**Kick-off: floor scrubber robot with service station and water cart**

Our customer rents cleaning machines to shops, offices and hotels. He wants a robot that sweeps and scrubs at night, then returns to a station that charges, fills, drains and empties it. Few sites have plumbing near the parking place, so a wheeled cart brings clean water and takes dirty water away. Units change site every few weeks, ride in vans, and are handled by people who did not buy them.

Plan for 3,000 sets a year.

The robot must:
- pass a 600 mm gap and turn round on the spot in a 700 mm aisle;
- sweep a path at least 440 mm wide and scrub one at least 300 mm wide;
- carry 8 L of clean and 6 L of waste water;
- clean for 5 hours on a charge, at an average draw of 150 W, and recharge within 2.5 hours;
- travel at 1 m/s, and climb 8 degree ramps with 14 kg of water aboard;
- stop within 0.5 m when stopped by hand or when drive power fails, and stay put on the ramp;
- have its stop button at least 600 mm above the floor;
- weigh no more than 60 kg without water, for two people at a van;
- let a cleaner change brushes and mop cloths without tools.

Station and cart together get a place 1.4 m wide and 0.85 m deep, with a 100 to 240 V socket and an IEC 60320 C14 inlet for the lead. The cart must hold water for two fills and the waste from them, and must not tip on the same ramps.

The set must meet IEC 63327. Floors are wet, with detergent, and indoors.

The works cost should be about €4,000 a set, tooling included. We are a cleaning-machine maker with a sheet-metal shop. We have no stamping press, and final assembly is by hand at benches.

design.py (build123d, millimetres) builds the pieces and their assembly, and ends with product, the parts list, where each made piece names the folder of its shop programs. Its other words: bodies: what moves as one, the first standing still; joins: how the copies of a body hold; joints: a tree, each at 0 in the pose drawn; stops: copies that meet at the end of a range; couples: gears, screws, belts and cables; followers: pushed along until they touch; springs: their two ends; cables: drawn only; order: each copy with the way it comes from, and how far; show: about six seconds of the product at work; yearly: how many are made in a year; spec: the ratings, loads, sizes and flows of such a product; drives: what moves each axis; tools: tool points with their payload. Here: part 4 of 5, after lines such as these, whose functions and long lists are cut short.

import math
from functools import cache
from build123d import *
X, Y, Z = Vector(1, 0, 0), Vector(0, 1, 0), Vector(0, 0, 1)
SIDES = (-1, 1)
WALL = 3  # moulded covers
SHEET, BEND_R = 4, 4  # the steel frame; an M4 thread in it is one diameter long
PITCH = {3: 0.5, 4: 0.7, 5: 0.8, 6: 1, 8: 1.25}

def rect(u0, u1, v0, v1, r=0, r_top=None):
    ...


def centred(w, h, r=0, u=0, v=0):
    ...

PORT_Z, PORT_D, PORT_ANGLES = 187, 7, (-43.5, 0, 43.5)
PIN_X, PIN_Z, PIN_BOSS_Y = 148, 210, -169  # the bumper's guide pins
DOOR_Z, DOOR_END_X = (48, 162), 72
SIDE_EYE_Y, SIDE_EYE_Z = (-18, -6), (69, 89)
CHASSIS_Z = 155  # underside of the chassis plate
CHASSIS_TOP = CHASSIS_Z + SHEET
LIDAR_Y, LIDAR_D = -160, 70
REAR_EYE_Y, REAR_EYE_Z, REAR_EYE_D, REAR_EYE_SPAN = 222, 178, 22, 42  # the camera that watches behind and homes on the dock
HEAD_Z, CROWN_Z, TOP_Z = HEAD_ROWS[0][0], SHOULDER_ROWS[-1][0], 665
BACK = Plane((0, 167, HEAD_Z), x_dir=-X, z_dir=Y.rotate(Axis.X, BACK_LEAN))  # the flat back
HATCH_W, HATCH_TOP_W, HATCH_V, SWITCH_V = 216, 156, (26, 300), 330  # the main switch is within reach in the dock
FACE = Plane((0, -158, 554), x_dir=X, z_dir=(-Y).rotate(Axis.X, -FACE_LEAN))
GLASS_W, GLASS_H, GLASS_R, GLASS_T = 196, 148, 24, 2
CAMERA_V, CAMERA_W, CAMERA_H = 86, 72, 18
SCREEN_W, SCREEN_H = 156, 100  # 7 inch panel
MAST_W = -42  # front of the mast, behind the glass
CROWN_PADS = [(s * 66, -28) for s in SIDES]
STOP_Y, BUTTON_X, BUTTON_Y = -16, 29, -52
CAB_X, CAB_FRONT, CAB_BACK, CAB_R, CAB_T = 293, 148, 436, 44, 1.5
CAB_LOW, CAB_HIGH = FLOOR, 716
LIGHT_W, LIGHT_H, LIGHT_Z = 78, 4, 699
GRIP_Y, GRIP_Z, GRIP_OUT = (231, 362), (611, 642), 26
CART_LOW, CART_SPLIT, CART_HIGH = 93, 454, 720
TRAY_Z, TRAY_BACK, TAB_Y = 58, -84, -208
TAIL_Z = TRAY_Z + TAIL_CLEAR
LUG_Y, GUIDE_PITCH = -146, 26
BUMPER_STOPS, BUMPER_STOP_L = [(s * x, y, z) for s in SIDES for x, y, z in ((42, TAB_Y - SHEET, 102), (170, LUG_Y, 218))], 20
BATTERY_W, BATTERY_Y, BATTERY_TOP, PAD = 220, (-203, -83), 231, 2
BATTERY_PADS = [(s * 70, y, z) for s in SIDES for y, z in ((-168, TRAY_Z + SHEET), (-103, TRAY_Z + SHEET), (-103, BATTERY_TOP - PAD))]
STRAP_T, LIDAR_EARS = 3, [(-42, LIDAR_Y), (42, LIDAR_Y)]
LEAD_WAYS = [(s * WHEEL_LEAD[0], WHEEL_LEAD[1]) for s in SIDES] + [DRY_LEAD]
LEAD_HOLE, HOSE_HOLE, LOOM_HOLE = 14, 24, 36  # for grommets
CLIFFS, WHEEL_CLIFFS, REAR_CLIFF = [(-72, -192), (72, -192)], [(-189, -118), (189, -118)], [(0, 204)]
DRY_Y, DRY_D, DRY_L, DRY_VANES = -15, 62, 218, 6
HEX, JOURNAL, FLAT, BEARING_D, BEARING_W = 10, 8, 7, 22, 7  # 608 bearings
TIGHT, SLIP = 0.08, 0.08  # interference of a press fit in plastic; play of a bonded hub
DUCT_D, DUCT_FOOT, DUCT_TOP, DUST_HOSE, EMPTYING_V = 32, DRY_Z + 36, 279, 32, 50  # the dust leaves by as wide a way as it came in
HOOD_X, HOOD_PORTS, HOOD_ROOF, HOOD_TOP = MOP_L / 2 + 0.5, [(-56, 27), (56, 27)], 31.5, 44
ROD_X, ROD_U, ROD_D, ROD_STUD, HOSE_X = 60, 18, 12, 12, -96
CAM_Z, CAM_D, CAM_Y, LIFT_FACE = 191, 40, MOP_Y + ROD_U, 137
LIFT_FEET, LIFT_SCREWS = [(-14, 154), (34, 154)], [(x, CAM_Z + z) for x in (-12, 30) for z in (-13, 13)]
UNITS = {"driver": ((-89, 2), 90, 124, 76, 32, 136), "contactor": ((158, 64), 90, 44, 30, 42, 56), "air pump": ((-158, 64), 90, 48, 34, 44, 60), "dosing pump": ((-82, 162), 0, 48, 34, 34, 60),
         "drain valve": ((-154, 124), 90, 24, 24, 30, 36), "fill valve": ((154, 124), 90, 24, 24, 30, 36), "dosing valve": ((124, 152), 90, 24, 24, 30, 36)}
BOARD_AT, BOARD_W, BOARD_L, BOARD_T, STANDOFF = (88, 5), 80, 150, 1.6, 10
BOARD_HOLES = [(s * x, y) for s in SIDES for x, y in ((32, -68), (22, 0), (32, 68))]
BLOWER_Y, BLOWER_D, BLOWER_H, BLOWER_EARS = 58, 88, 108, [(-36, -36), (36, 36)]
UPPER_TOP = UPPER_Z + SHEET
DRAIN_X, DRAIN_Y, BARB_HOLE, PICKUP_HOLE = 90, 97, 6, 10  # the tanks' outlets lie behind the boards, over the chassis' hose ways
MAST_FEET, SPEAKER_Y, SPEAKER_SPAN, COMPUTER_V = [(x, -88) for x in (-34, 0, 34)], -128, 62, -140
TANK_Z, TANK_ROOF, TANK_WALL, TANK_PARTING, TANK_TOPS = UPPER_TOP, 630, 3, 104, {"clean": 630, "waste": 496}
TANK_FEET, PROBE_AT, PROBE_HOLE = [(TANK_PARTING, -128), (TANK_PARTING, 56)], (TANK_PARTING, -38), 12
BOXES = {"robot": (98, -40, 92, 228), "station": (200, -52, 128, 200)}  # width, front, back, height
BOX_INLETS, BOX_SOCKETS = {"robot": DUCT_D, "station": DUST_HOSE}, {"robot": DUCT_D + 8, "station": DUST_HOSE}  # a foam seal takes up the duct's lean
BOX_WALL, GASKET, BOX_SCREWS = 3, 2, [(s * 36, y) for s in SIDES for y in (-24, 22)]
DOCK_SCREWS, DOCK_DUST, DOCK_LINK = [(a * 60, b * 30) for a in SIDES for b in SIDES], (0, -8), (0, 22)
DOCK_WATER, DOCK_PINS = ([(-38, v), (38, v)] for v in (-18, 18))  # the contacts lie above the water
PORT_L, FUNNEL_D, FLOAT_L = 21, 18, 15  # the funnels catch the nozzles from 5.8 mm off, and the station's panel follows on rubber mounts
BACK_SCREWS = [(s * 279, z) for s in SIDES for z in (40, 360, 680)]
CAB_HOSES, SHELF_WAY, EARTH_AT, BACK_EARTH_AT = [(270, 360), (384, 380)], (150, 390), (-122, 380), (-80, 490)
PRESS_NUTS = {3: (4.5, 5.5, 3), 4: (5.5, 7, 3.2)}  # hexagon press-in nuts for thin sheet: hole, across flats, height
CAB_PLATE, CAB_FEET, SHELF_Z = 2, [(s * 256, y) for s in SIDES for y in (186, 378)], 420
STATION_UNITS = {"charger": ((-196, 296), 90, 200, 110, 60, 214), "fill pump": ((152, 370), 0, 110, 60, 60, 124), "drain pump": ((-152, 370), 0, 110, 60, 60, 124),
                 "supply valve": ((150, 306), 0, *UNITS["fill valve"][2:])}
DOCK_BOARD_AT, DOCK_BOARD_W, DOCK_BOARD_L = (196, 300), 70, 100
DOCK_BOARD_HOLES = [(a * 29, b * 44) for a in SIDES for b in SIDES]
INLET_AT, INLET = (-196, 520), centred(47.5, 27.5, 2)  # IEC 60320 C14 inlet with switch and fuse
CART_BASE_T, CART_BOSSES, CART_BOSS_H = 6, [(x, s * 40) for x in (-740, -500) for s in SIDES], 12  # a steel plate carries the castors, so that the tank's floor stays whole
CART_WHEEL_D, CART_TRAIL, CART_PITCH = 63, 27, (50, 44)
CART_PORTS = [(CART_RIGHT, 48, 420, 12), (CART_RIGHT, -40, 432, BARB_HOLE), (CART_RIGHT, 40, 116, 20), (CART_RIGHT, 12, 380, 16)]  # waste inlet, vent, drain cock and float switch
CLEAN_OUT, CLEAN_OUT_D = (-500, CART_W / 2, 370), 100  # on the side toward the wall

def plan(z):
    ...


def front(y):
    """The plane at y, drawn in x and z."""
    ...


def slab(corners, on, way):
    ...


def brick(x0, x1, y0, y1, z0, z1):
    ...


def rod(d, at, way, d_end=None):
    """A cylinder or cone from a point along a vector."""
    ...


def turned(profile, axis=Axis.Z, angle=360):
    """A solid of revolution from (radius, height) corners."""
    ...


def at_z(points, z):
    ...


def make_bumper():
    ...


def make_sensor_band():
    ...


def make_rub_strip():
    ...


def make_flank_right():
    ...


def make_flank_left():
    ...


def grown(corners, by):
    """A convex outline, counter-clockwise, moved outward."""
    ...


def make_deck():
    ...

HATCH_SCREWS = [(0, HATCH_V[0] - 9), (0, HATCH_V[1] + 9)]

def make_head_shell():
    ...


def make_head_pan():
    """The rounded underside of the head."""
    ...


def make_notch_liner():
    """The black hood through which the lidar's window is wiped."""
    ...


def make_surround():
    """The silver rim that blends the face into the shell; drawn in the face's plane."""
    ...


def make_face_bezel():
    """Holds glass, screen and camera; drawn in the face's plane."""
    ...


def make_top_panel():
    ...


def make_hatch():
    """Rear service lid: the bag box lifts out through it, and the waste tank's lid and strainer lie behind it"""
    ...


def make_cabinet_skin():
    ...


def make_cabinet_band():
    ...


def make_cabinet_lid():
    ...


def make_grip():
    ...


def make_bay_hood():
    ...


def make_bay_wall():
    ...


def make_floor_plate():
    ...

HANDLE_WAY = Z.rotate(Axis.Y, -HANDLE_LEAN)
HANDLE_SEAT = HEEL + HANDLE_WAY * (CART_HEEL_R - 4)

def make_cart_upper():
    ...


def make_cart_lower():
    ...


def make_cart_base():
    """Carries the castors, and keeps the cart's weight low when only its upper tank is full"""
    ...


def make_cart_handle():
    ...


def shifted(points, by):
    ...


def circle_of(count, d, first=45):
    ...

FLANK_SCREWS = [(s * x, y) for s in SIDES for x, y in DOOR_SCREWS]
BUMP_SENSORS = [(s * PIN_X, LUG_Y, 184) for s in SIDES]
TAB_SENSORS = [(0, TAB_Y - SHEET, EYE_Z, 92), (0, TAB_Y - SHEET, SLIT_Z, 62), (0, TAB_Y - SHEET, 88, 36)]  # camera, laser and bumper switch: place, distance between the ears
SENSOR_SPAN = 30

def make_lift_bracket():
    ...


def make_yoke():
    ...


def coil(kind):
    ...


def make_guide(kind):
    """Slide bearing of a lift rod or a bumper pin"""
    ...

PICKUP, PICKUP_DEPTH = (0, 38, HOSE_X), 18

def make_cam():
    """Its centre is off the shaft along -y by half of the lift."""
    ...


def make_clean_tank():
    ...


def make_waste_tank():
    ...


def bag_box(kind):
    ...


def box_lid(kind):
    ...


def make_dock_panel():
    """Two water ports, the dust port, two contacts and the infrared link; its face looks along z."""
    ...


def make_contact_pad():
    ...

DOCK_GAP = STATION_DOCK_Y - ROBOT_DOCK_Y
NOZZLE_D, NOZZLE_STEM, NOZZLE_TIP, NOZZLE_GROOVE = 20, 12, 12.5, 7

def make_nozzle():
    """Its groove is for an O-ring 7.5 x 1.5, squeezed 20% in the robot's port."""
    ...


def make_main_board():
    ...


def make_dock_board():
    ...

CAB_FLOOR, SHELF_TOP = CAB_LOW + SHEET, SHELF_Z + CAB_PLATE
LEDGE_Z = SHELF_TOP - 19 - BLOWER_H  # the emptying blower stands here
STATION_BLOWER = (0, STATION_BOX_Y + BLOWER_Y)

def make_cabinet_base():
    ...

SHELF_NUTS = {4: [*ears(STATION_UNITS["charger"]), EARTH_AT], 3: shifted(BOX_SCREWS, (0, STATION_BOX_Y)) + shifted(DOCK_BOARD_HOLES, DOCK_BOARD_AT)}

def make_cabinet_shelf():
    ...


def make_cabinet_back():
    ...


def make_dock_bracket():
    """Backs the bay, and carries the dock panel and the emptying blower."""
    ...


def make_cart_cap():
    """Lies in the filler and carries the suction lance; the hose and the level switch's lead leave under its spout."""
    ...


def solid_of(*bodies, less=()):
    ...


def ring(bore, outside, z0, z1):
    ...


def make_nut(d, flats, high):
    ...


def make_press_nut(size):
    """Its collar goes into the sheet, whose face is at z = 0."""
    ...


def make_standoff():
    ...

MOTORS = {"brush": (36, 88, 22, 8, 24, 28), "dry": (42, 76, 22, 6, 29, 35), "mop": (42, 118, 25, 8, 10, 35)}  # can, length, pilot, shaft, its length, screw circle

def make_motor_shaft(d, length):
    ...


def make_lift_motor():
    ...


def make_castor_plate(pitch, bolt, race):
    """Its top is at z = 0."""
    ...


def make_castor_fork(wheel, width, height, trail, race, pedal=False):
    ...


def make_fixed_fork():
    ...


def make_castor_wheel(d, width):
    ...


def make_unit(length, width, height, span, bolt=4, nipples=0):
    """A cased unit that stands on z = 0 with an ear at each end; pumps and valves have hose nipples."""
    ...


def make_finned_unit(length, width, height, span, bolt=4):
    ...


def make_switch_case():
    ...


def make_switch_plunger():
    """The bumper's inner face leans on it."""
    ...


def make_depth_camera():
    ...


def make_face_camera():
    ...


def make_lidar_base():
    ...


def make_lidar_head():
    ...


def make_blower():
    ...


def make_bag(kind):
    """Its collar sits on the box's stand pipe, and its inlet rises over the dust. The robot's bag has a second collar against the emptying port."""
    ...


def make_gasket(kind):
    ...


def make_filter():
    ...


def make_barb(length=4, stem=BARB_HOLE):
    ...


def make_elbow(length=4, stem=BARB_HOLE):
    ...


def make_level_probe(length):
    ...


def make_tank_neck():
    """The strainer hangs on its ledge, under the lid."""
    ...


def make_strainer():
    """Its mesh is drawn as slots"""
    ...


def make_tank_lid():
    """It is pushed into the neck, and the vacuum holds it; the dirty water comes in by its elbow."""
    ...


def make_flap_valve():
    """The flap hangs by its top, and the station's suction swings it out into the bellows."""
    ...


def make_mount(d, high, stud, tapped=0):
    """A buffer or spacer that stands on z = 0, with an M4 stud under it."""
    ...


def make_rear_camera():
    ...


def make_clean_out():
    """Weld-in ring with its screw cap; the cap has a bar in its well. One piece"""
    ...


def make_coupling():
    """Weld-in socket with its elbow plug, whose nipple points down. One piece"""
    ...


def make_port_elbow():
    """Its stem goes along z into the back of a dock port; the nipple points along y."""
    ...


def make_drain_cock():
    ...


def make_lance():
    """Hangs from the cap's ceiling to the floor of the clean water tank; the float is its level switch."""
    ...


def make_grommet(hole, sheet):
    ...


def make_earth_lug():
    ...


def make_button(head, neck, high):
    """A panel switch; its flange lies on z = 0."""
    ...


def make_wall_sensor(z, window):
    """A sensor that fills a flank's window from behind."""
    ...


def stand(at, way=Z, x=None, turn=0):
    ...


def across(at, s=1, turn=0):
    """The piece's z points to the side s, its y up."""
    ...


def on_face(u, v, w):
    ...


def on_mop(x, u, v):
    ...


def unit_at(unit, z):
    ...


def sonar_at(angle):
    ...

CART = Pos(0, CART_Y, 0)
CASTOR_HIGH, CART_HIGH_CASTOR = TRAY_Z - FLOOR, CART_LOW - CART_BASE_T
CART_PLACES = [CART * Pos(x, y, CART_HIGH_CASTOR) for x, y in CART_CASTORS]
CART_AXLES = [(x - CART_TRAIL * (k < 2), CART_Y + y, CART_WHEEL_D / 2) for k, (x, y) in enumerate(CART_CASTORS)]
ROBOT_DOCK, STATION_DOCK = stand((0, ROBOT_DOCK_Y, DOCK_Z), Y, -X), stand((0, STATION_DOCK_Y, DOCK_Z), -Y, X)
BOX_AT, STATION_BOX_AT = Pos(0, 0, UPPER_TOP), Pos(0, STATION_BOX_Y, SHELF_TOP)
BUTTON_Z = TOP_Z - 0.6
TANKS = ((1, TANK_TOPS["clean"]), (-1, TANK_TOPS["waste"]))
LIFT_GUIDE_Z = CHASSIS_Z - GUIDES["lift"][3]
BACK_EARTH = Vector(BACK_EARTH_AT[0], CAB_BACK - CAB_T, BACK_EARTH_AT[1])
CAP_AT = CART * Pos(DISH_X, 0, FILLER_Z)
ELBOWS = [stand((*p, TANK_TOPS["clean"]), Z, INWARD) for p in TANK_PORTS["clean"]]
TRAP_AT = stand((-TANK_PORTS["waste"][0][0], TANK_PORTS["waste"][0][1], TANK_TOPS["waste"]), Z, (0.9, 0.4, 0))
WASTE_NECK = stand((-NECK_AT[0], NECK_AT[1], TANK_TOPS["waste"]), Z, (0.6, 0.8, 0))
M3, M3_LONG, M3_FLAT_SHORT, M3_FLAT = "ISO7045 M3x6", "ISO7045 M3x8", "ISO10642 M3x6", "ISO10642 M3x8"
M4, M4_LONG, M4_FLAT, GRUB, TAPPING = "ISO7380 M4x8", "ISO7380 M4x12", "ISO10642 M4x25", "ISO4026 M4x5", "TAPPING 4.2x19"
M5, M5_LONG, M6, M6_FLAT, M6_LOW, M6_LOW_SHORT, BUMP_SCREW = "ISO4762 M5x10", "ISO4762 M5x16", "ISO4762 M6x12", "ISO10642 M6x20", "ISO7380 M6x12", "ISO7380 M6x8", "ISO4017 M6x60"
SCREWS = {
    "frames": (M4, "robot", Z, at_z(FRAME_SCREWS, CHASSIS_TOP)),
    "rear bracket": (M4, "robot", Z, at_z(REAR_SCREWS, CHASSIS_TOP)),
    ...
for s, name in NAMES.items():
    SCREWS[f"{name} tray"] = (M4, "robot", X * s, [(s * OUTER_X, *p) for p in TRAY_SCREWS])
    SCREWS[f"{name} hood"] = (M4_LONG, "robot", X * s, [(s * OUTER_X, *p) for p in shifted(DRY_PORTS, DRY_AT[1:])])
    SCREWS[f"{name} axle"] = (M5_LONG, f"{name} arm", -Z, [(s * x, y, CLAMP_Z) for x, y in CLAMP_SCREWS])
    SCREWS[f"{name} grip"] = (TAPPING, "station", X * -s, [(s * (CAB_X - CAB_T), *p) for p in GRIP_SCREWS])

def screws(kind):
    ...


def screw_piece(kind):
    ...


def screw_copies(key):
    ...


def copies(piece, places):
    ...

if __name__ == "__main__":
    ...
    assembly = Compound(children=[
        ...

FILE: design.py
        *copies(coil("lift"), [Pos(*on_mop(s * ROD_X, ROD_U, HOOD_TOP)) for s in SIDES]),  # Lift spring
        *copies(make_guide("lift"), [Pos(s * ROD_X, CAM_Y, LIFT_GUIDE_Z) for s in SIDES]),  # Lift guide
        *copies(make_guide("bumper"), [stand((s * PIN_X, LUG_Y - 3, PIN_Z), Y, X) for s in SIDES]),  # Bumper guide
        make_yoke(),  # Yoke-1
        make_lift_bracket(),  # Lift bracket-1
        stand((0, LIFT_FACE, CAM_Z), -Y, X) * make_lift_motor(),  # Lift motor-1
        stand((0, LIFT_FACE, CAM_Z), -Y, -X) * make_motor_shaft(JOURNAL, LIFT_FACE - CAM_Y + 4),  # Lift motor shaft-1
        stand((0, CAM_Y + 4, CAM_Z), -Y, -X) * make_cam(),  # Lift cam-1
        make_bumper(),  # Bumper-1
        make_sensor_band(),  # Sensor band-1
        make_rub_strip(),  # Rub strip-1
        *copies(solid_of(ring(6, 7, -12, 0)), [stand((s * PIN_X, PIN_BOSS_Y, PIN_Z), Y) for s in SIDES]),  # Bumper insert
        *copies(coil("bumper"), [stand((s * PIN_X, PIN_BOSS_Y, PIN_Z), Y) for s in SIDES]),  # Bumper spring
        *copies(make_mount(8, BUMPER_STOP_L, 4), [stand(p, -Y) for p in BUMPER_STOPS]),  # Bumper stop
        stand(TAB_SENSORS[2][:3], -Y, X) * make_switch_case(),  # Bumper switch-1
        stand(TAB_SENSORS[2][:3], -Y, X) * make_switch_plunger(),  # Bumper switch plunger-1
        *copies(solid_of(rod(14, (0, 0, 0), Z * 10)), [sonar_at(a) for a in PORT_ANGLES]),  # Sonar
        make_flank_left(),  # Left flank-1
        make_flank_right(),  # Right flank-1
        *copies(make_wall_sensor(sum(SIDE_EYE_Z) / 2, rect(*SIDE_EYE_Y, *SIDE_EYE_Z, 2)), [Pos(0, 0, sum(SIDE_EYE_Z)) * Rot(0, 180, 0), Pos()]),  # Wall sensor
        make_deck(),  # Deck-1
        make_head_pan(),  # Head pan-1
        make_notch_liner(),  # Notch liner-1
        make_head_shell(),  # Head shell-1
        FACE.location * make_surround(),  # Face surround-1
        FACE.location * make_face_bezel(),  # Face bezel-1
        FACE.location * solid_of(slab(centred(GLASS_W, GLASS_H, GLASS_R), plan(0), -Z * GLASS_T)),  # Face glass-1
        FACE.location * solid_of(slab(centred(165, 104), plan(-5), -Z * 5.5), slab(centred(SCREEN_W - 1, SCREEN_H - 1, 2), plan(-5), Z * 2.7)),  # Screen-1
        FACE.location * Pos(0, CAMERA_V, -6) * make_face_camera(),  # Face camera-1
        make_top_panel(),  # Top panel-1
        *copies(solid_of(brick(-10, 10, -12.5, 12.5, CROWN_Z, TOP_Z - WALL)), [Pos(*p) for p in CROWN_PADS]),  # Panel fastener
        BACK.location * Pos(0, SWITCH_V) * make_button(16, 12, 2),  # Main switch-1
        Pos(0, STOP_Y, BUTTON_Z) * make_button(27, 22, 5),  # Stop button-1
        Pos(0, STOP_Y, TOP_Z - WALL - 3) * make_nut(22, 27, 3),  # Stop button nut-1
        *copies(make_button(16, 12, 2), [Pos(s * BUTTON_X, BUTTON_Y, BUTTON_Z) for s in SIDES]),  # Push button
        *copies(make_nut(12, 15, 3), [Pos(s * BUTTON_X, BUTTON_Y, TOP_Z - WALL - 3) for s in SIDES] + [BACK.location * Pos(0, SWITCH_V, -WALL - 3)] + [at * Pos(*DOCK_LINK, -WALL - 3) for at in (ROBOT_DOCK, STATION_DOCK)]),  # Push button nut
        BACK.location * make_hatch(),  # Hatch-1
        *copies(solid_of(ring(3, 4, -WALL, 0)), [BACK.location * Pos(*p) for p in HATCH_SCREWS] + [Pos(*p, DOOR_Z[1]) for p in FLANK_SCREWS]),  # Cover insert
        solid_of(slab(rect(-BATTERY_W / 2, BATTERY_W / 2, TRAY_Z + SHEET + PAD, BATTERY_TOP - PAD, 4), front(BATTERY_Y[0]), Y * (BATTERY_Y[1] - BATTERY_Y[0]))),  # Battery-1
        *copies(solid_of(brick(-30, 30, -15, 15, 0, PAD)), [Pos(*p) for p in BATTERY_PADS]),  # Battery pad
        *copies(make_grommet(LEAD_HOLE, SHEET), [Pos(*p) for p in at_z(LEAD_WAYS, CHASSIS_Z)]),  # Lead grommet
        Pos(*BOARD_AT, CHASSIS_TOP + STANDOFF) * make_main_board(),  # Main board-1
        *copies(make_standoff(), [Pos(*p) for p in at_z(shifted(BOARD_HOLES, BOARD_AT), CHASSIS_TOP) + at_z(shifted(DOCK_BOARD_HOLES, DOCK_BOARD_AT), SHELF_TOP)]),  # Standoff
        unit_at(UNITS["driver"], CHASSIS_TOP) * make_finned_unit(*UNITS["driver"][2:]),  # Wheel driver-1
        unit_at(UNITS["contactor"], CHASSIS_TOP) * make_unit(*UNITS["contactor"][2:]),  # Contactor-1
        unit_at(UNITS["air pump"], CHASSIS_TOP) * make_unit(*UNITS["air pump"][2:], nipples=2),  # Air pump-1
        unit_at(UNITS["dosing pump"], CHASSIS_TOP) * make_unit(*UNITS["dosing pump"][2:], nipples=2),  # Dosing pump-1
        *copies(make_unit(*UNITS["fill valve"][2:], nipples=2), [unit_at(UNITS[v + " valve"], CHASSIS_TOP) for v in ("drain", "fill", "dosing")] + [unit_at(STATION_UNITS["supply valve"], CAB_FLOOR)]),  # Valve
        *copies(make_blower(), [Pos(0, BLOWER_Y, CHASSIS_TOP), Pos(*STATION_BLOWER, LEDGE_Z)]),  # Blower
        Pos(0, LIDAR_Y, BATTERY_TOP + STRAP_T) * make_lidar_base(),  # Lidar base-1
        Pos(0, LIDAR_Y, BATTERY_TOP + STRAP_T) * make_lidar_head(),  # Lidar head-1
        stand(TAB_SENSORS[0][:3], -Y, X) * make_depth_camera(),  # Depth camera-1
        stand(TAB_SENSORS[1][:3], -Y, X) * make_unit(50, 10, 26, TAB_SENSORS[1][3], 3),  # Line laser-1
        *copies(make_unit(20, 12, 10, SENSOR_SPAN, 3), [stand((x, y, TRAY_Z), -Z, X) for x, y in CLIFFS] + [stand(p, -Y, X) for p in BUMP_SENSORS] + [stand(p, -Z, Y) for p in at_z(WHEEL_CLIFFS, TRAY_Z) + at_z(REAR_CLIFF, TAIL_Z)]),  # Range sensor
        Pos(0, REAR_EYE_Y, CHASSIS_TOP) * make_rear_camera(),  # Rear camera-1
        stand(on_face(0, COMPUTER_V, MAST_W - SHEET), -FACE.z_dir, FACE.y_dir) * make_finned_unit(112, 88, 32, 124, 3),  # Computer-1
        Pos(0, SPEAKER_Y, UPPER_TOP + SHEET) * solid_of(make_unit(50, 40, 22, SPEAKER_SPAN, 3), less=[rod(30, (0, 0, 0), Z * 6, 12)]),  # Speaker-1
        make_clean_tank(),  # Clean tank-1
        make_waste_tank(),  # Waste tank-1
        *copies(make_elbow(), ELBOWS),  # Hose elbow
        TRAP_AT * solid_of(make_elbow(), rod(22, (0, 0, 12), Z * 6)),  # Membrane trap-1
        Pos(-PROBE_AT[0], PROBE_AT[1], TANK_TOPS["waste"]) * make_level_probe(200),  # Level probe-1
        Pos(*PROBE_AT, TANK_TOPS["clean"]) * make_level_probe(335),  # Long level probe-1
        WASTE_NECK * make_tank_neck(),  # Tank neck-1
        WASTE_NECK * make_strainer(),  # Strainer-1
        WASTE_NECK * make_tank_lid(),  # Tank lid-1
        *copies(make_barb(), [stand((s * DRAIN_X, DRAIN_Y, TANK_Z), -Z) for s, _ in TANKS] + [CART * across(CART_PORTS[1][:3])]),  # Hose barb
        Pos(*on_mop(HOSE_X, *PICKUP[:2])) * make_barb(PICKUP_DEPTH - 1, PICKUP_HOLE),  # Dip tube-1
        Pos(0, DRY_Y, DUCT_TOP) * solid_of(ring(DUCT_D, BOX_SOCKETS["robot"] + 5, -16, 0)),  # Duct seal-1
        BOX_AT * bag_box("robot"),  # Bag box-1
        BOX_AT * Pos(0, 0, BOXES["robot"][3]) * make_gasket("robot"),  # Bag box gasket-1
        BOX_AT * Pos(0, 0, BOXES["robot"][3] + GASKET) * box_lid("robot"),  # Bag box lid-1
        BOX_AT * make_bag("robot"),  # Dust bag-1
        *copies(make_filter(), [at * Pos(0, BLOWER_Y, BOX_WALL) for at in (BOX_AT, STATION_BOX_AT)]),  # Filter
        *copies(make_dock_panel(), [ROBOT_DOCK, STATION_DOCK]),  # Dock panel
        *copies(make_contact_pad(), [ROBOT_DOCK * Pos(*p) for p in DOCK_PINS]),  # Contact pad
        *copies(solid_of(rod(5, (0, 0, 0), -Z * 12), rod(13, (0, 0, 0), Z * 10), rod(9, (0, 0, 10), Z * (DOCK_GAP - 13))), [STATION_DOCK * Pos(*p) for p in DOCK_PINS]),  # Sprung contact
        *copies(make_nut(5, 8, 4.7), [at * Pos(*p, -WALL - 4.7) for at in (ROBOT_DOCK, STATION_DOCK) for p in DOCK_PINS]),  # Contact nut
        ROBOT_DOCK * Pos(*DOCK_DUST) * make_flap_valve(),  # Dust valve-1
        *copies(make_button(16, 12, 2), [at * Pos(*DOCK_LINK) for at in (ROBOT_DOCK, STATION_DOCK)]),  # Dock link
        *copies(make_mount(10, FLOAT_L, 4, 6), [STATION_DOCK * Pos(*p, -WALL - FLOAT_L) for p in DOCK_SCREWS]),  # Dock mount
        *copies(make_nozzle(), [STATION_DOCK * Pos(*p) for p in DOCK_WATER]),  # Nozzle
        *copies(solid_of(Solid.make_torus(4.55, 0.75)), [STATION_DOCK * Pos(*p, DOCK_GAP + NOZZLE_GROOVE) for p in DOCK_WATER]),  # Nozzle ring
        *copies(make_port_elbow(), [ROBOT_DOCK * Pos(*p, -PORT_L) for p in DOCK_WATER] + [STATION_DOCK * Pos(*p, -PORT_L) * Rot(0, 0, -90 * s) for s, p in zip(SIDES, DOCK_WATER)]),  # Port elbow
        STATION_DOCK * Pos(*DOCK_DUST) * solid_of(ring(DUST_HOSE + 2, DUST_HOSE + 7, 0, DOCK_GAP), *[ring(DUST_HOSE + 4, DUST_HOSE + 11, z, z + 3) for z in (3, 9)]),  # Dust bellows-1
        make_cabinet_skin(),  # Cabinet skin-1
        make_cabinet_base(),  # Cabinet base-1
        make_cabinet_shelf(),  # Cabinet shelf-1
        make_cabinet_back(),  # Cabinet back-1
        *copies(make_press_nut(3), [stand((*p, SHELF_Z), -Z) for p in SHELF_NUTS[3]] + [stand((x, CAB_BACK - 2 * CAB_T, z), -Y) for x, z in BACK_SCREWS]),  # Press nut M3
        *copies(make_press_nut(4), [stand((*p, SHELF_Z), -Z) for p in SHELF_NUTS[4]]),  # Press nut M4
        make_cabinet_band(),  # Cabinet band-1
        make_cabinet_lid(),  # Cabinet lid-1
        *copies(make_grip(), [Pos(-CAB_X, sum(GRIP_Y), 0) * Rot(0, 0, 180), Pos(CAB_X, 0, 0)]),  # Grip
        *copies(solid_of(rod(60, (0, 0, 0), Z * CAB_LOW)), [Pos(*p) for p in CAB_FEET]),  # Foot
        make_bay_hood(),  # Bay hood-1
        make_bay_wall(),  # Bay wall-1
        make_dock_bracket(),  # Dock bracket-1
        make_floor_plate(),  # Floor plate-1
        stand((0, CAB_FRONT - 0.2, LIGHT_Z), -Y, X) * solid_of(slab(centred(LIGHT_W + 20, 10, 2), plan(0), -Z * 8), slab(grown(centred(LIGHT_W, LIGHT_H, 1.5), TIGHT / 2), plan(0), Z * 2.8)),  # Light bar-1
        stand((INLET_AT[0], CAB_BACK, INLET_AT[1]), Y, X) * solid_of(slab(centred(52, 32, 3), plan(0), Z * 2), slab(grown(INLET, TIGHT / 2), plan(0), -Z * 26), less=[brick(-20, 4, -9, 9, -14, 2)]),  # Mains inlet-1
        *copies(make_earth_lug(), [Pos(*EARTH_AT, SHELF_TOP), stand(BACK_EARTH, -Y, -X)]),  # Earth lug
        stand(BACK_EARTH - Y * 0.8, -Y, X) * make_nut(4, 7, 3.2),  # Earth nut-1
        *copies(make_grommet(HOSE_HOLE, CAB_T), [across((-CAB_X, *p)) for p in CAB_HOSES]),  # Hose grommet
        Pos(*SHELF_WAY, SHELF_Z) * make_grommet(LOOM_HOLE, CAB_PLATE),  # Loom grommet-1
        unit_at(STATION_UNITS["charger"], SHELF_TOP) * make_finned_unit(*STATION_UNITS["charger"][2:]),  # Charger-1
        *copies(make_unit(*STATION_UNITS["fill pump"][2:], nipples=2), [unit_at(STATION_UNITS[p + " pump"], CAB_FLOOR) for p in ("fill", "drain")]),  # Transfer pump
        Pos(*DOCK_BOARD_AT, SHELF_TOP + STANDOFF) * make_dock_board(),  # Dock board-1
        STATION_BOX_AT * bag_box("station"),  # Station bag box-1
        STATION_BOX_AT * Pos(0, 0, BOXES["station"][3]) * make_gasket("station"),  # Station box gasket-1
        STATION_BOX_AT * Pos(0, 0, BOXES["station"][3] + GASKET) * box_lid("station"),  # Station box lid-1
        STATION_BOX_AT * make_bag("station"),  # Station bag-1
        CART * make_cart_lower(),  # Cart lower tank-1
        CART * make_cart_upper(),  # Cart upper tank-1
        CART * stand(HANDLE_SEAT, Y.cross(HANDLE_WAY), Y) * make_cart_handle(),  # Cart handle-1
        CAP_AT * make_cart_cap(),  # Cart cap-1
        CAP_AT * make_lance(),  # Suction lance-1
        CART * across(CART_PORTS[2][:3]) * make_drain_cock(),  # Drain cock-1
        CART * across(CART_PORTS[0][:3]) * make_coupling(),  # Waste coupling-1
        CART * across(CART_PORTS[3][:3]) * solid_of(turned([(0, -60), (7, -60), (7, -24), (4, -24), (4, -6), (8, -4), (8, 0), (11, 0), (11, 6), (5, 6), (5, 16), (0, 16)])),  # Float switch-1
        CART * stand(CLEAN_OUT, Y, X) * make_clean_out(),  # Cleanout cap-1
        CART * make_cart_base(),  # Cart base-1
        *copies(solid_of(turned([(3, 0), (12, 0), (12, CART_BOSS_H), (0, CART_BOSS_H), (0, 10), (3, 10)])), [CART * Pos(*p, CART_LOW) for p in CART_BOSSES]),  # Tank boss
        *copies(make_castor_plate(CART_PITCH, 6, 18), CART_PLACES[:2]),  # Cart castor plate
        *copies(make_castor_fork(CART_WHEEL_D, 24, CART_HIGH_CASTOR, CART_TRAIL, 18, pedal=True), CART_PLACES[:2]),  # Cart castor fork
        *copies(make_castor_wheel(CART_WHEEL_D, 24), [stand(p, Y) for p in CART_AXLES[:2]]),  # Cart castor wheel
        *copies(make_fixed_fork(), CART_PLACES[2:]),  # Fixed castor fork
        *copies(make_castor_wheel(CART_WHEEL_D, 24), [stand(p, Y) for p in CART_AXLES[2:]]),  # Fixed castor wheel
        *screws(M3),  # Screw ISO7045 M3x6
        *screws(M3_LONG),  # Screw ISO7045 M3x8
        *screws(M3_FLAT_SHORT),  # Screw ISO10642 M3x6
        *screws(M3_FLAT),  # Screw ISO10642 M3x8
        *screws(M4),  # Screw ISO7380 M4x8
        *screws(M4_LONG),  # Screw ISO7380 M4x12
        *screws(M4_FLAT),  # Screw ISO10642 M4x25
        *screws(GRUB),  # Screw ISO4026 M4x5
        *screws(M5),  # Screw ISO4762 M5x10
        *screws(M5_LONG),  # Screw ISO4762 M5x16
        *screws(M6),  # Screw ISO4762 M6x12
        *screws(M6_FLAT),  # Screw ISO10642 M6x20
        *screws(M6_LOW),  # Screw ISO7380 M6x12
        *screws(M6_LOW_SHORT),  # Screw ISO7380 M6x8
        *screws(BUMP_SCREW),  # Screw ISO4017 M6x60
        *screws(TAPPING),  # Screw TAPPING 4_2x19
    ])


# The product

def named(*entries):
    """Copies by name: "Post 1 2" gives Post-1 and Post-2, "Mast" gives Mast-1."""
    out = []
    for entry in entries:
        words = entry.split()
        numbers = [w for w in words if w.isdigit()]
        out += [f"{' '.join(words[:len(words) - len(numbers)])}-{n}" for n in numbers or ["1"]]
    return out


def made(material, finish, *names, **words):
    return {n: {"folder": n.lower().replace(" ", "_"), "material": material, "finish": finish, **words} for n in names}


def bought(what, material, finish, grams, *threads):
    return {"bought": what, "material": material, "finish": finish, "grams": grams, **({"threads": list(threads)} if threads else {})}


def thread(d, start, end, male=False, pitch=None):
    return {"male": male, "d": d, "pitch": pitch or PITCH[d], "from": list(start), "to": list(end)}


def motor(name, what, kind, grams, *shaft_threads):
    mounts = [thread(3, (*p, 0), (*p, -7)) for p in circle_of(4, MOTORS[kind][5])]
    return {name: bought(what, "steel", "zinc steel", grams, *mounts), name + " shaft": bought(what, "steel", "steel", 16, *shaft_threads)}


SILVER, DARK, BLACK, COATED = "#989896 paint", "#3c3c3d plastic", "#1b1b1c plastic", "#2c2e31 paint"
HUB_MOTOR = "brushless hub servo motor 24 V 150 W, 165 mm PU tyre, 5 N m, with spring-applied 6 N m brake 24 V 8 W, Hall sensors and 1024-line encoder"
LIFT_MOTOR, LIDAR = "worm gear motor 24 V 10 rpm 4 N m, self-locking, with encoder and a home switch on its output", "2D lidar with brushless scan motor 5 V 2 W, 10 Hz, 25 m"
CASTOR, CART_CASTOR, FIXED_CASTOR = "swivel castor 40 x 18 PU, 35 kg", "swivel castor with brake 63 x 24 PU, 60 kg", "fixed castor 63 x 24 PU, 60 kg"
BUMPER_SWITCH = "sealed plunger limit switch 24 V, 8 N, trips at 1.5 mm of 6 mm"
STOP_BUTTON, PUSH_BUTTON = "flush emergency stop button 22 mm, two NC contacts", "push button 12 mm, 24 V"

PIECES = {
    **made("mild steel S235", COATED, "Chassis", "Left frame", "Right frame", "Front tray", "Rear bracket", "Battery strap", "Upper tray", "Mast", "Lift bracket", "Yoke", "Dock bracket", "Axle clamp", "Cart base"),
    **made("mild steel S235", SILVER, "Cabinet base"), **made("steel DC01", SILVER, "Cabinet skin", "Cabinet shelf", "Cabinet back"),
    **made("free-cutting steel 11SMnPb30", "zinc steel", "Post"), **made("aluminium 6063-T6", "aluminium", "Dry hood", "Mop hood", "Duct"), **made("aluminium A380", "aluminium", "Left arm", "Right arm"),
    **made("stainless steel 303", "stainless steel", "Cross shaft", "Dry shaft", "Drive stub", "Mop shaft"),
    **made("stainless steel 303", "stainless steel", "Lift rod", threads=[thread(8, (0, 0, -2.65), (0, 0, -ROD_STUD), True)]),
    **made("brass C360", "nickel", "Contact pad", threads=[thread(5, (0, 0, -2), (0, 0, -12), True)]),
    **made("spring steel", "steel", "Wheel spring", "Lift spring", "Bumper spring"),
    **made("PC-ABS", SILVER, "Bumper", "Left flank", "Right flank", "Head pan", "Head shell", "Face surround", "Hatch"),
    **made("PC-ABS", "#262627 plastic", "Deck", "Dock panel"), **made("PC-ABS", "#0c0c0d plastic", "Face bezel", "Notch liner"), **made("PC-ABS", DARK, "Top panel"), **made("ABS", "#0c0c0d plastic", "Sensor band"),
    **made("TPU", "black rubber", "Rub strip", "Side brush"), **made("TPU", "#3b5f8c plastic", "Dry roller"),
    **made("PA6-GF30", BLACK, "Bearing holder", "Drive holder", "Mop end plate", "Gear case", "Gear cover"),
    **made("acetal (POM)", "white plastic", "Lift guide", "Bumper guide", "Spring seat", "Mop hub", "Nozzle"), **made("sintered stainless steel", "stainless steel", "Drive gear", "Idler gear", "Lift cam"),
    **made("HDPE", "#cfe0ea plastic", "Clean tank"), **made("HDPE", "#74787c plastic", "Waste tank"), **made("HDPE", "#252525 plastic", "Cart lower tank", "Cart upper tank", "Cart handle", "Cart cap"),
    **made("ABS", "#55585c plastic", "Bag box", "Bag box lid", "Station bag box", "Station box lid"),
    **made("ABS", SILVER, "Grip", "Bay hood"), **made("ABS", BLACK, "Bay wall"), **made("ABS", "#2b2b2c plastic", "Cabinet band"), **made("ABS", "#454546 plastic", "Cabinet lid"), **made("PP", BLACK, "Floor plate"),
    **made("FR4", "green", "Main board", "Dock board"),
    **{screw_piece(kind): {"bought": kind} for kind, *_ in SCREWS.values()},
    "Arm clip": {"bought": "DIN6799 10"}, "Bumper insert": {"bought": "INSERT M6x12"}, "Cover insert": {"bought": "INSERT M3x3"}, "Lock nut": {"bought": "ISO4035 M6"}, "Contact nut": {"bought": "ISO4032 M5"}, "Earth nut": {"bought": "ISO4032 M4"},
    "Bearing inner": {"bought": "BEARING 608"}, "Bearing outer": {"bought": "BEARING 608"}, "Idler pin": {"bought": "ISO2338 8x14"},
    "Arm bush": bought("flanged plain bush 12 x 14 x 12, flange 20, plastic", "PA6", "dark grey plastic", 1),
    "Shoulder screw": bought("shoulder screw 8 x 40, M6, ISO 7379, 12.9", "steel", "blackened steel", 23, thread(6, (0, 0, 0), (0, 0, -11), True)),
    "Standoff": bought("brass board spacer M3, 10 high, with stud", "brass", "brass", 2, thread(3, (0, 0, 0), (0, 0, -6), True), thread(3, (0, 0, STANDOFF), (0, 0, STANDOFF - 7))),
    **{f"Press nut M{d}": bought(f"hexagon press-in nut M{d}", "steel", "zinc steel", 0.2 * d, thread(d, (0, 0, -1.4), (0, 0, high))) for d, (*_, high) in PRESS_NUTS.items()},
    "Bumper switch": bought(BUMPER_SWITCH, "PBT", BLACK, 14), "Bumper switch plunger": bought(BUMPER_SWITCH, "PBT", BLACK, 2),
    "Main switch": bought("latching push switch 12 mm, 24 V", "PA6", "#2e2e30 plastic", 6, thread(12, (0, 0, 0), (0, 0, -12), True, 1)),
    "Panel fastener": bought("self-adhesive reclosable nylon fastener 20 x 25, mated pair", "PA6", BLACK, 1),
    "Sweep lip": bought("self-adhesive rubber lip 28 x 1.5", "rubber", "black rubber", 12), "Gallery plug": bought("rubber plug 5.6 x 6 for a 5 mm hole", "rubber EPDM", "black rubber", 0.2),
    "Nozzle ring": bought("O-ring 7.5 x 1.5", "rubber EPDM", "black rubber", 0.1), "Port elbow": bought("hose elbow 6 mm with ribbed 10 mm stem", "HDPE", "white plastic", 3),

    "Bag box gasket": bought("self-adhesive foam tape 3 x 2, 440 long", "foam", "black rubber", 0.5), "Station box gasket": bought("self-adhesive foam tape 3 x 2, 740 long", "foam", "black rubber", 0.8),
    "Tank boss": bought("spin-weld boss 24 x 12 with a blind brass insert M6", "HDPE", BLACK, 9, thread(6, (0, 0, 0), (0, 0, 10))),
    "Arm buffer": bought("steel-faced rubber buffer 15 x 8, 70 Shore A, M4 stud with thread-locking patch", "rubber", "black rubber", 4, thread(4, (0, 0, 0), (0, 0, -6), True)),
    "Bumper stop": bought("steel spacer 8 x 20 with M4 stud", "steel", "zinc steel", 8, thread(4, (0, 0, 0), (0, 0, -4), True)),
    "Dock mount": bought("rubber mount 10 x 15, 40 Shore A, M4 stud and M4 socket", "rubber", "black rubber", 3, thread(4, (0, 0, 0), (0, 0, -4), True), thread(4, (0, 0, FLOAT_L), (0, 0, FLOAT_L - 6))),
    "Thumb screw": bought("knurled thumb screw M3 x 6, DIN 464", "stainless steel", "stainless steel", 3.6, thread(3, (0, 0, 0), (0, 0, -6), True)),
    "Long thumb screw": bought("knurled thumb screw M3 x 10, DIN 464", "stainless steel", "stainless steel", 3.8, thread(3, (0, 0, 0), (0, 0, -10), True)),
    "Hub motor stator": bought(HUB_MOTOR, "steel", "steel", 1900), "Hub motor wheel": bought(HUB_MOTOR, "aluminium", "black rubber", 1600),
    "Castor plate": bought(CASTOR, "steel", "zinc steel", 55), "Castor fork": bought(CASTOR, "steel", "zinc steel", 55), "Castor wheel": bought(CASTOR, "PA6", "dark grey plastic", 25),
    "Cart castor plate": bought(CART_CASTOR, "steel", "blackened steel", 120), "Cart castor fork": bought(CART_CASTOR, "steel", "blackened steel", 190), "Cart castor wheel": bought(CART_CASTOR, "PA6", "#40343a plastic", 80),
    "Fixed castor fork": bought(FIXED_CASTOR, "steel", "blackened steel", 200), "Fixed castor wheel": bought(FIXED_CASTOR, "PA6", "#40343a plastic", 80),
    **motor("Brush motor", "splash-proof planetary gear motor 36 mm, 24 V 20 W, 27:1, 200 rpm, 0.9 N m, shaft tapped M3", "brush", 340, thread(3, (0, 0, 24), (0, 0, 15))),
    **motor("Dry motor", "brushless motor 42 mm, 24 V 60 W, 3000 rpm, 0.2 N m, with driver", "dry", 520),
    **motor("Mop motor", "brushless planetary gear motor 42 mm, 24 V 100 W, 6:1, 500 rpm, 1.7 N m, with driver", "mop", 900),
    "Lift motor": bought(LIFT_MOTOR, "steel", "zinc steel", 340, *[thread(4, (x, z - CAM_Z, 0), (x, z - CAM_Z, -8)) for x, z in LIFT_SCREWS]), "Lift motor shaft": bought(LIFT_MOTOR, "steel", "steel", 25),
    "Small pulley": bought("timing pulley HTD 3M, 16 teeth, 9 mm belt, bore 6", "aluminium", "aluminium", 7, thread(4, (0, 3, 3.75), (0, 6.4, 3.75))),
    "Large pulley": bought("timing pulley HTD 3M, 32 teeth, 9 mm belt, bore 8", "aluminium", "aluminium", 28, thread(4, (0, 4, 3.75), (0, 9.4, 3.75))),
    "Belt": {**bought("timing belt round-tooth 3 mm, 9 wide, endless, 207 long, 69 teeth", "rubber", "black rubber", 4), "flexible": True},
    "Mop sleeve": bought("hook-and-loop microfibre wrap 56 x 330 on its 36 mm tube", "felt", "#b9c3cc plastic", 150),  # the wrap peels off for washing and the tube stays; one piece
    "Battery": bought("LiFePO4 battery pack 25.6 V 30 Ah with protection board, fuse, thermistor, enable input and a charge port behind an ideal diode, with a 10k signature resistor", "ABS", "#27478f plastic", 8200),
    "Wheel driver": bought("dual hub motor servo driver 24 V 2 x 15 A, CAN, with two brake outputs", "aluminium", "#20242a paint", 430),
    "Contactor": bought("safety contactor 24 V 50 A", "PBT", BLACK, 130),
    "Air pump": bought("diaphragm vacuum pump 24 V 8 W, 10 L/min, relief valve at 6 kPa", "PA6", BLACK, 190), "Dosing pump": bought("diaphragm dosing pump 24 V 5 W, 150 mL/min", "PA6", BLACK, 190),
    "Valve": bought("solenoid water valve 24 V 4 W, normally closed", "PA6", "white plastic", 85),
    "Blower": bought("brushless suction blower 24 V 200 W, 15 kPa, with driver and inlet gasket", "PA6", "#2f7fa6 plastic", 650),
    "Lidar base": bought(LIDAR, "ABS", BLACK, 120), "Lidar head": bought(LIDAR, "ABS", "#0c0c0d plastic", 70),
    "Depth camera": bought("structured-light depth camera 5 V 2 W, USB", "aluminium", "#0c0c0d plastic", 95), "Line laser": bought("line laser module 5 V", "aluminium", "aluminium", 25),
    "Range sensor": bought("infrared range sensor 5 V", "ABS", BLACK, 5), "Wall sensor": bought("infrared wall sensor 5 V", "ABS", "#0c0c0d plastic", 6), "Sonar": bought("ultrasonic sensor 14 mm, 5 V", "aluminium", "#0c0c0d plastic", 4),
    "Face camera": bought("three-window RGB-D camera 5 V 2 W, USB", "aluminium", "#232325 plastic", 40), "Screen": bought("7 inch LCD module 12 V 3 W, HDMI", "glass", "#0c0c0d plastic", 160),
    "Face glass": bought("tinted cover glass 196 x 148 x 2", "glass", "#29292b plastic", 140),
    "Computer": bought("navigation computer 12 V 15 W with IMU, Wi-Fi and 4G", "aluminium", "#20242a paint", 480), "Speaker": bought("boxed speaker 8 ohm 3 W", "ABS", BLACK, 45),
    "Stop button": bought(STOP_BUTTON, "PA6", "#b02a2a plastic", 25, thread(22, (0, 0, 0), (0, 0, -12), True, 1)), "Stop button nut": bought("panel nut M22 x 1", "PA6", BLACK, 2, thread(22, (0, 0, 0), (0, 0, 3), pitch=1)),
    "Push button": bought(PUSH_BUTTON, "PA6", "#2e2e30 plastic", 6, thread(12, (0, 0, 0), (0, 0, -12), True, 1)), "Push button nut": bought("panel nut M12 x 1", "brass", "nickel", 2, thread(12, (0, 0, 0), (0, 0, 3), pitch=1)),
    "Hose barb": bought("hose barb 6 mm with ribbed stem", "HDPE", "white plastic", 1), "Dip tube": bought("hose barb 10 mm with ribbed stem and dip tube", "HDPE", "white plastic", 2), "Hose elbow": bought("weld-in hose elbow 6 mm", "HDPE", "white plastic", 2),
    "Spray elbow": bought("hose elbow 6 mm with ribbed stem", "HDPE", "white plastic", 2), "Duct seal": bought("foam sleeve 32 x 45 x 16", "foam", "black rubber", 1.3),
    "Tank neck": bought("weld-in tank neck 80 mm", "HDPE", BLACK, 14), "Strainer": bought("basket strainer 75 x 60, 0.5 mm mesh", "PP", "white plastic", 12), "Tank lid": bought("push-in tank lid 80 mm with sealing lip and 10 mm hose elbow", "HDPE", BLACK, 22),
    "Waste coupling": bought("weld-in quick coupling 8 mm with elbow plug, self-sealing at both halves", "HDPE", BLACK, 10), "Float switch": bought("weld-in side float switch 24 V, normally closed, with plug", "HDPE", BLACK, 14),
    "Cleanout cap": bought("weld-in inspection port 100 mm with sealed screw cap", "HDPE", BLACK, 85),
    "Rear camera": bought("wide-angle infrared depth camera 5 V 1 W, USB", "aluminium", "#0c0c0d plastic", 30),
    "Dock link": bought("infrared data and beacon transceiver 12 mm, 5 V", "PA6", "#0c0c0d plastic", 6, thread(12, (0, 0, 0), (0, 0, -12), True, 1)),
    "Membrane trap": bought("weld-in hose elbow 6 mm with water-stop membrane", "HDPE", "white plastic", 4), "Suction lance": bought("suction lance 12 x 265 with float switch 24 V", "HDPE", BLACK, 35),
    "Lead grommet": bought("grommet for a 14 mm hole", "rubber EPDM", "black rubber", 1), "Hose grommet": bought("grommet for a 24 mm hole", "rubber EPDM", "black rubber", 1.5),
    "Loom grommet": bought("grommet for a 36 mm hole", "rubber EPDM", "black rubber", 2.5), "Battery pad": bought("self-adhesive rubber pad 60 x 30 x 2", "rubber", "black rubber", 4),
    "Level probe": bought("weld-in capacitive level probe 5 V, 200 long", "HDPE", BLACK, 14), "Long level probe": bought("weld-in capacitive level probe 5 V, 335 long", "HDPE", BLACK, 22),
    "Drain cock": bought("weld-in drain cock 16 mm", "HDPE", BLACK, 14),
    "Dust bag": bought("washable dust bag 2 L with emptying collar", "fabric", "white plastic", 30), "Station bag": bought("dust bag 6 L", "fabric", "white plastic", 60), "Filter": bought("pleated fine filter 80 x 54 x 22", "foam", "white plastic", 18),
    "Sprung contact": bought("sprung charging contact 20 A, M5, 5 mm stroke", "brass", "gold", 13, thread(5, (0, 0, 0), (0, 0, -12), True)), "Dust bellows": bought("docking bellows 34 mm, 20 long", "rubber EPDM", "black rubber", 18),  # both as the docked robot squeezes them
    "Dust valve": bought("full-bore flap valve 32 mm", "silicone", "black rubber", 2), "Earth lug": bought("ring terminal M4", "copper", "tin", 2),
    "Foot": bought("self-adhesive rubber pad 60 x 3", "rubber", "black rubber", 10), "Light bar": bought("blue LED light bar 24 V 1 W", "PC", "#19a3e6 plastic", 10),
    "Mains inlet": bought("IEC C14 inlet with switch, fuse and insulating boot 250 V 10 A", "PA6", BLACK, 35), "Charger": bought("enclosed charger 100-240 V in, 29.2 V 15 A out", "aluminium", "aluminium", 1500),
    "Transfer pump": bought("diaphragm water pump 24 V 40 W, 4 L/min, with a 1 bar bypass", "PA6", BLACK, 620),
}

BODIES = {
    "station": named("Cabinet skin", "Cabinet base", "Floor plate"),
    "robot": named("Chassis", "Left frame", "Right frame", "Front tray", "Rear bracket", "Battery strap", "Post 1 2 3 4", "Upper tray", "Mast", "Cross shaft", "Arm clip 1 2", "Wheel spring 1 2", "Spring seat 1 2", "Shoulder screw 1 2", "Lock nut 1 2 3 4", "Castor plate 1 2 3",
                   "Brush motor 1 2", "Dry hood", "Sweep lip", "Bearing holder", "Drive holder", "Thumb screw 1 2", "Bearing outer 1 2 7", "Dry motor", "Belt", "Duct", "Duct seal", "Bumper stop 1 2 3 4", "Lift spring 1 2", "Lift guide 1 2", "Bumper guide 1 2", "Bumper switch", "Lift bracket", "Lift motor", "Bumper spring 1 2", "Left flank", "Right flank",
                   "Wall sensor 1 2", "Deck", "Head pan", "Notch liner", "Head shell", "Face surround", "Face bezel", "Face glass", "Screen", "Face camera", "Top panel", "Stop button", "Stop button nut", "Push button 1 2",
                   "Push button nut 1 2 3 4", "Main switch", "Panel fastener 1 2", "Hatch", "Cover insert 1 2 3 4 5 6 7 8", "Battery", "Battery pad 1 2 3 4 5 6", "Lead grommet 1 2 3", "Main board", "Standoff 1 2 3 4 5 6", "Wheel driver", "Contactor", "Air pump", "Dosing pump", "Valve 1 2 3", "Blower", "Lidar base", "Depth camera", "Line laser",
                   "Range sensor 1 2 3 4 5 6 7", "Rear camera", "Computer", "Speaker", "Clean tank", "Waste tank", "Hose elbow 1 2", "Membrane trap", "Level probe", "Long level probe", "Tank neck", "Strainer", "Tank lid", "Hose barb 1 2", "Bag box", "Bag box gasket", "Bag box lid", "Dust bag", "Filter", "Dock panel",
                   "Contact pad 1 2", "Contact nut 1 2", "Dust valve", "Dock link", "Port elbow 1 2"),
    "left arm": named("Left arm", "Arm bush 1 2", "Axle clamp 1", "Arm buffer 1", "Hub motor stator 1"), "right arm": named("Right arm", "Arm bush 3 4", "Axle clamp 2", "Arm buffer 2", "Hub motor stator 2"),
    "left wheel": named("Hub motor wheel 1"), "right wheel": named("Hub motor wheel 2"),
    "left brush": named("Side brush 1", "Brush motor shaft 1", "Long thumb screw 1"), "right brush": named("Side brush 2", "Brush motor shaft 2", "Long thumb screw 2"),
    "dry roller": named("Dry shaft", "Drive stub", "Dry roller", "Large pulley", "Bearing inner 1 2 7"), "dry motor": named("Dry motor shaft", "Small pulley"),
    "mop module": named("Mop hood", "Gallery plug", "Spray elbow", "Mop end plate", "Gear case", "Gear cover", "Mop motor", "Bearing outer 3 4 5 6", "Idler pin 1 2", "Bearing inner 8 9", "Lift rod 1 2", "Yoke", "Dip tube"),
    "front mop": named("Mop shaft 1", "Mop hub 1 2", "Mop sleeve 1", "Drive gear 1", "Bearing inner 3 4"), "rear mop": named("Mop shaft 2", "Mop hub 3 4", "Mop sleeve 2", "Drive gear 2", "Bearing inner 5 6"),
    "front idler": named("Idler gear 1", "Bearing outer 8"), "rear idler": named("Idler gear 2", "Bearing outer 9"), "mop motor": named("Mop motor shaft", "Drive gear 3"),
    "lift cam": named("Lift cam", "Lift motor shaft"),
    "bumper": named("Bumper", "Sensor band", "Rub strip", "Bumper insert 1 2", "Shoulder screw 3 4", "Sonar 1 2 3"),
    "bumper switch": named("Bumper switch plunger"), "lidar": named("Lidar head"),
    **{f"castor {k} {part}": named(f"Castor {part} {k}") for k in (1, 2, 3) for part in ("fork", "wheel")},
    "cart": named("Cart lower tank", "Cart upper tank", "Cart base", "Tank boss 1 2 3 4", "Cart handle", "Cart cap", "Suction lance", "Drain cock", "Hose barb 3", "Waste coupling", "Float switch", "Cleanout cap",
                  "Cart castor plate 1 2", "Fixed castor fork 1 2"),
    **{f"cart castor {k} {part}": named(f"Cart castor {part} {k}") for k in (1, 2) for part in ("fork", "wheel")},
    **{f"fixed castor {k} wheel": named(f"Fixed castor wheel {k}") for k in (1, 2)},
}
for key, (_, body, *_) in SCREWS.items():
    BODIES[body] += screw_copies(key)


def joined(how, host, *guests):
    return [[guest, named(host)[0], how] for guest in named(*guests)]


JOINS = [
    *joined("press", "Left arm", "Arm bush 1 2"), *joined("press", "Right arm", "Arm bush 3 4"),
    *joined("press", "Dry shaft", "Dry roller", "Bearing inner 2"), *joined("press", "Drive stub", "Dry roller", "Bearing inner 1 7"), *joined("press", "Drive holder", "Bearing outer 1 7"), *joined("press", "Bearing holder", "Bearing outer 2"),
    *joined("weld", "Dry hood", "Duct"), *joined("glue", "Duct", "Duct seal"),
    *joined("press", "Gear case", "Idler pin 1 2"), *[j for k in (1, 2) for j in (*joined("press", f"Idler pin {k}", f"Bearing inner {k + 7}"), *joined("press", f"Idler gear {k}", f"Bearing outer {k + 7}"))],
    *joined("press", "Mop shaft 1", "Mop hub 1 2", "Bearing inner 3 4"), *joined("press", "Mop shaft 2", "Mop hub 3 4", "Bearing inner 5 6"),
    *joined("glue", "Mop shaft 1", "Drive gear 1"), *joined("glue", "Mop shaft 2", "Drive gear 2"),  # the flats carry the torque; retaining compound takes up the play
    *joined("press", "Mop sleeve 1", "Mop hub 1 2"), *joined("press", "Mop sleeve 2", "Mop hub 3 4"), *joined("press", "Mop end plate", "Bearing outer 3 5"), *joined("press", "Gear case", "Bearing outer 4 6"),
    *joined("glue", "Mop motor shaft", "Drive gear 3"), *joined("glue", "Lift motor shaft", "Lift cam"), *joined("press", "Mop hood", "Spray elbow", "Dip tube", "Gallery plug"), *joined("glue", "Dry hood", "Sweep lip"),
    *joined("press", "Bumper", "Bumper insert 1 2"), *joined("press", "Head shell", "Cover insert 1 2"),  # knurled inserts, melted in
    *joined("press", "Left flank", "Cover insert 3 4 5"), *joined("press", "Right flank", "Cover insert 6 7 8"),
    *joined("glue", "Bumper", "Sensor band", "Rub strip", "Sonar 1 2 3"),
    *joined("press", "Left flank", "Wall sensor 1"), *joined("press", "Right flank", "Wall sensor 2"),  # with a bead of sealant
    *joined("glue", "Battery", "Battery pad 1 2 3 4 5 6"), *joined("press", "Chassis", "Lead grommet 1 2 3"),
    *joined("press", "Cabinet skin", "Hose grommet 1 2"), *joined("press", "Cabinet shelf", "Loom grommet"),
    *joined("crimp", "Cabinet shelf", "Press nut M3 1 2 3 4 5 6 7 8", "Press nut M4 1 2 3"), *joined("crimp", "Cabinet skin", "Press nut M3 9 10 11 12 13 14"),
    *joined("glue", "Head pan", "Notch liner"), *joined("glue", "Head shell", "Face surround"), *joined("glue", "Face bezel", "Face glass", "Screen", "Face camera"),
    *joined("glue", "Head shell", "Panel fastener 1 2"), *joined("glue", "Top panel", "Panel fastener 1 2"),  # each fastener parts in two when the panel is prised off the crown screws
    *joined("rests", "Upper tray", "Clean tank", "Waste tank", "Bag box"), *joined("weld", "Clean tank", "Hose elbow 1 2", "Long level probe", "Hose barb 1"), *joined("weld", "Waste tank", "Tank neck", "Membrane trap", "Level probe", "Hose barb 2"),
    *joined("rests", "Tank neck", "Strainer"), *joined("press", "Tank neck", "Tank lid"),
    *joined("glue", "Bag box", "Bag box gasket"), *joined("rests", "Bag box gasket", "Bag box lid"), *joined("glue", "Station bag box", "Station box gasket"), *joined("rests", "Station box gasket", "Station box lid"),  # suction squeezes the gaskets
    *joined("rests", "Bag box", "Filter 1"), *joined("press", "Bag box", "Dust bag"), *joined("rests", "Station bag box", "Filter 2"), *joined("press", "Station bag box", "Station bag"),
    *joined("weld", "Cabinet skin", "Cabinet base", "Cabinet shelf"), *joined("glue", "Cabinet skin", "Cabinet band", "Bay hood", "Bay wall"), *joined("glue", "Cabinet base", "Foot 1 2 3 4"),
    *joined("rests", "Cabinet band", "Cabinet lid"), *joined("press", "Cabinet band", "Light bar"), *joined("press", "Cabinet back", "Mains inlet"),  # these two latch in with their own claws
    *joined("press", "Dock panel 1", "Dust valve", "Port elbow 1 2"), *joined("press", "Dock panel 2", "Nozzle 1 2", "Port elbow 3 4"), *joined("glue", "Dock panel 2", "Dust bellows"),
    *joined("weld", "Cart upper tank", "Cart lower tank", "Cart handle"), *joined("rests", "Cart upper tank", "Cart cap"), *joined("weld", "Cart cap", "Suction lance"),
    *joined("weld", "Cart lower tank", "Hose barb 3", "Drain cock", "Waste coupling", "Float switch", "Cleanout cap", "Tank boss 1 2 3 4"),
]


def hinge(moves, on, at, axis, **words):
    return {"name": moves, "type": "hinge", "on": on, "moves": moves, "at": list(at), "axis": list(axis), **words}


GEAR_BODIES = ("front mop", "front idler", "rear idler", "rear mop", "mop motor")
GEAR_COPIES = named("Drive gear 1", "Idler gear 1 2", "Drive gear 2 3")
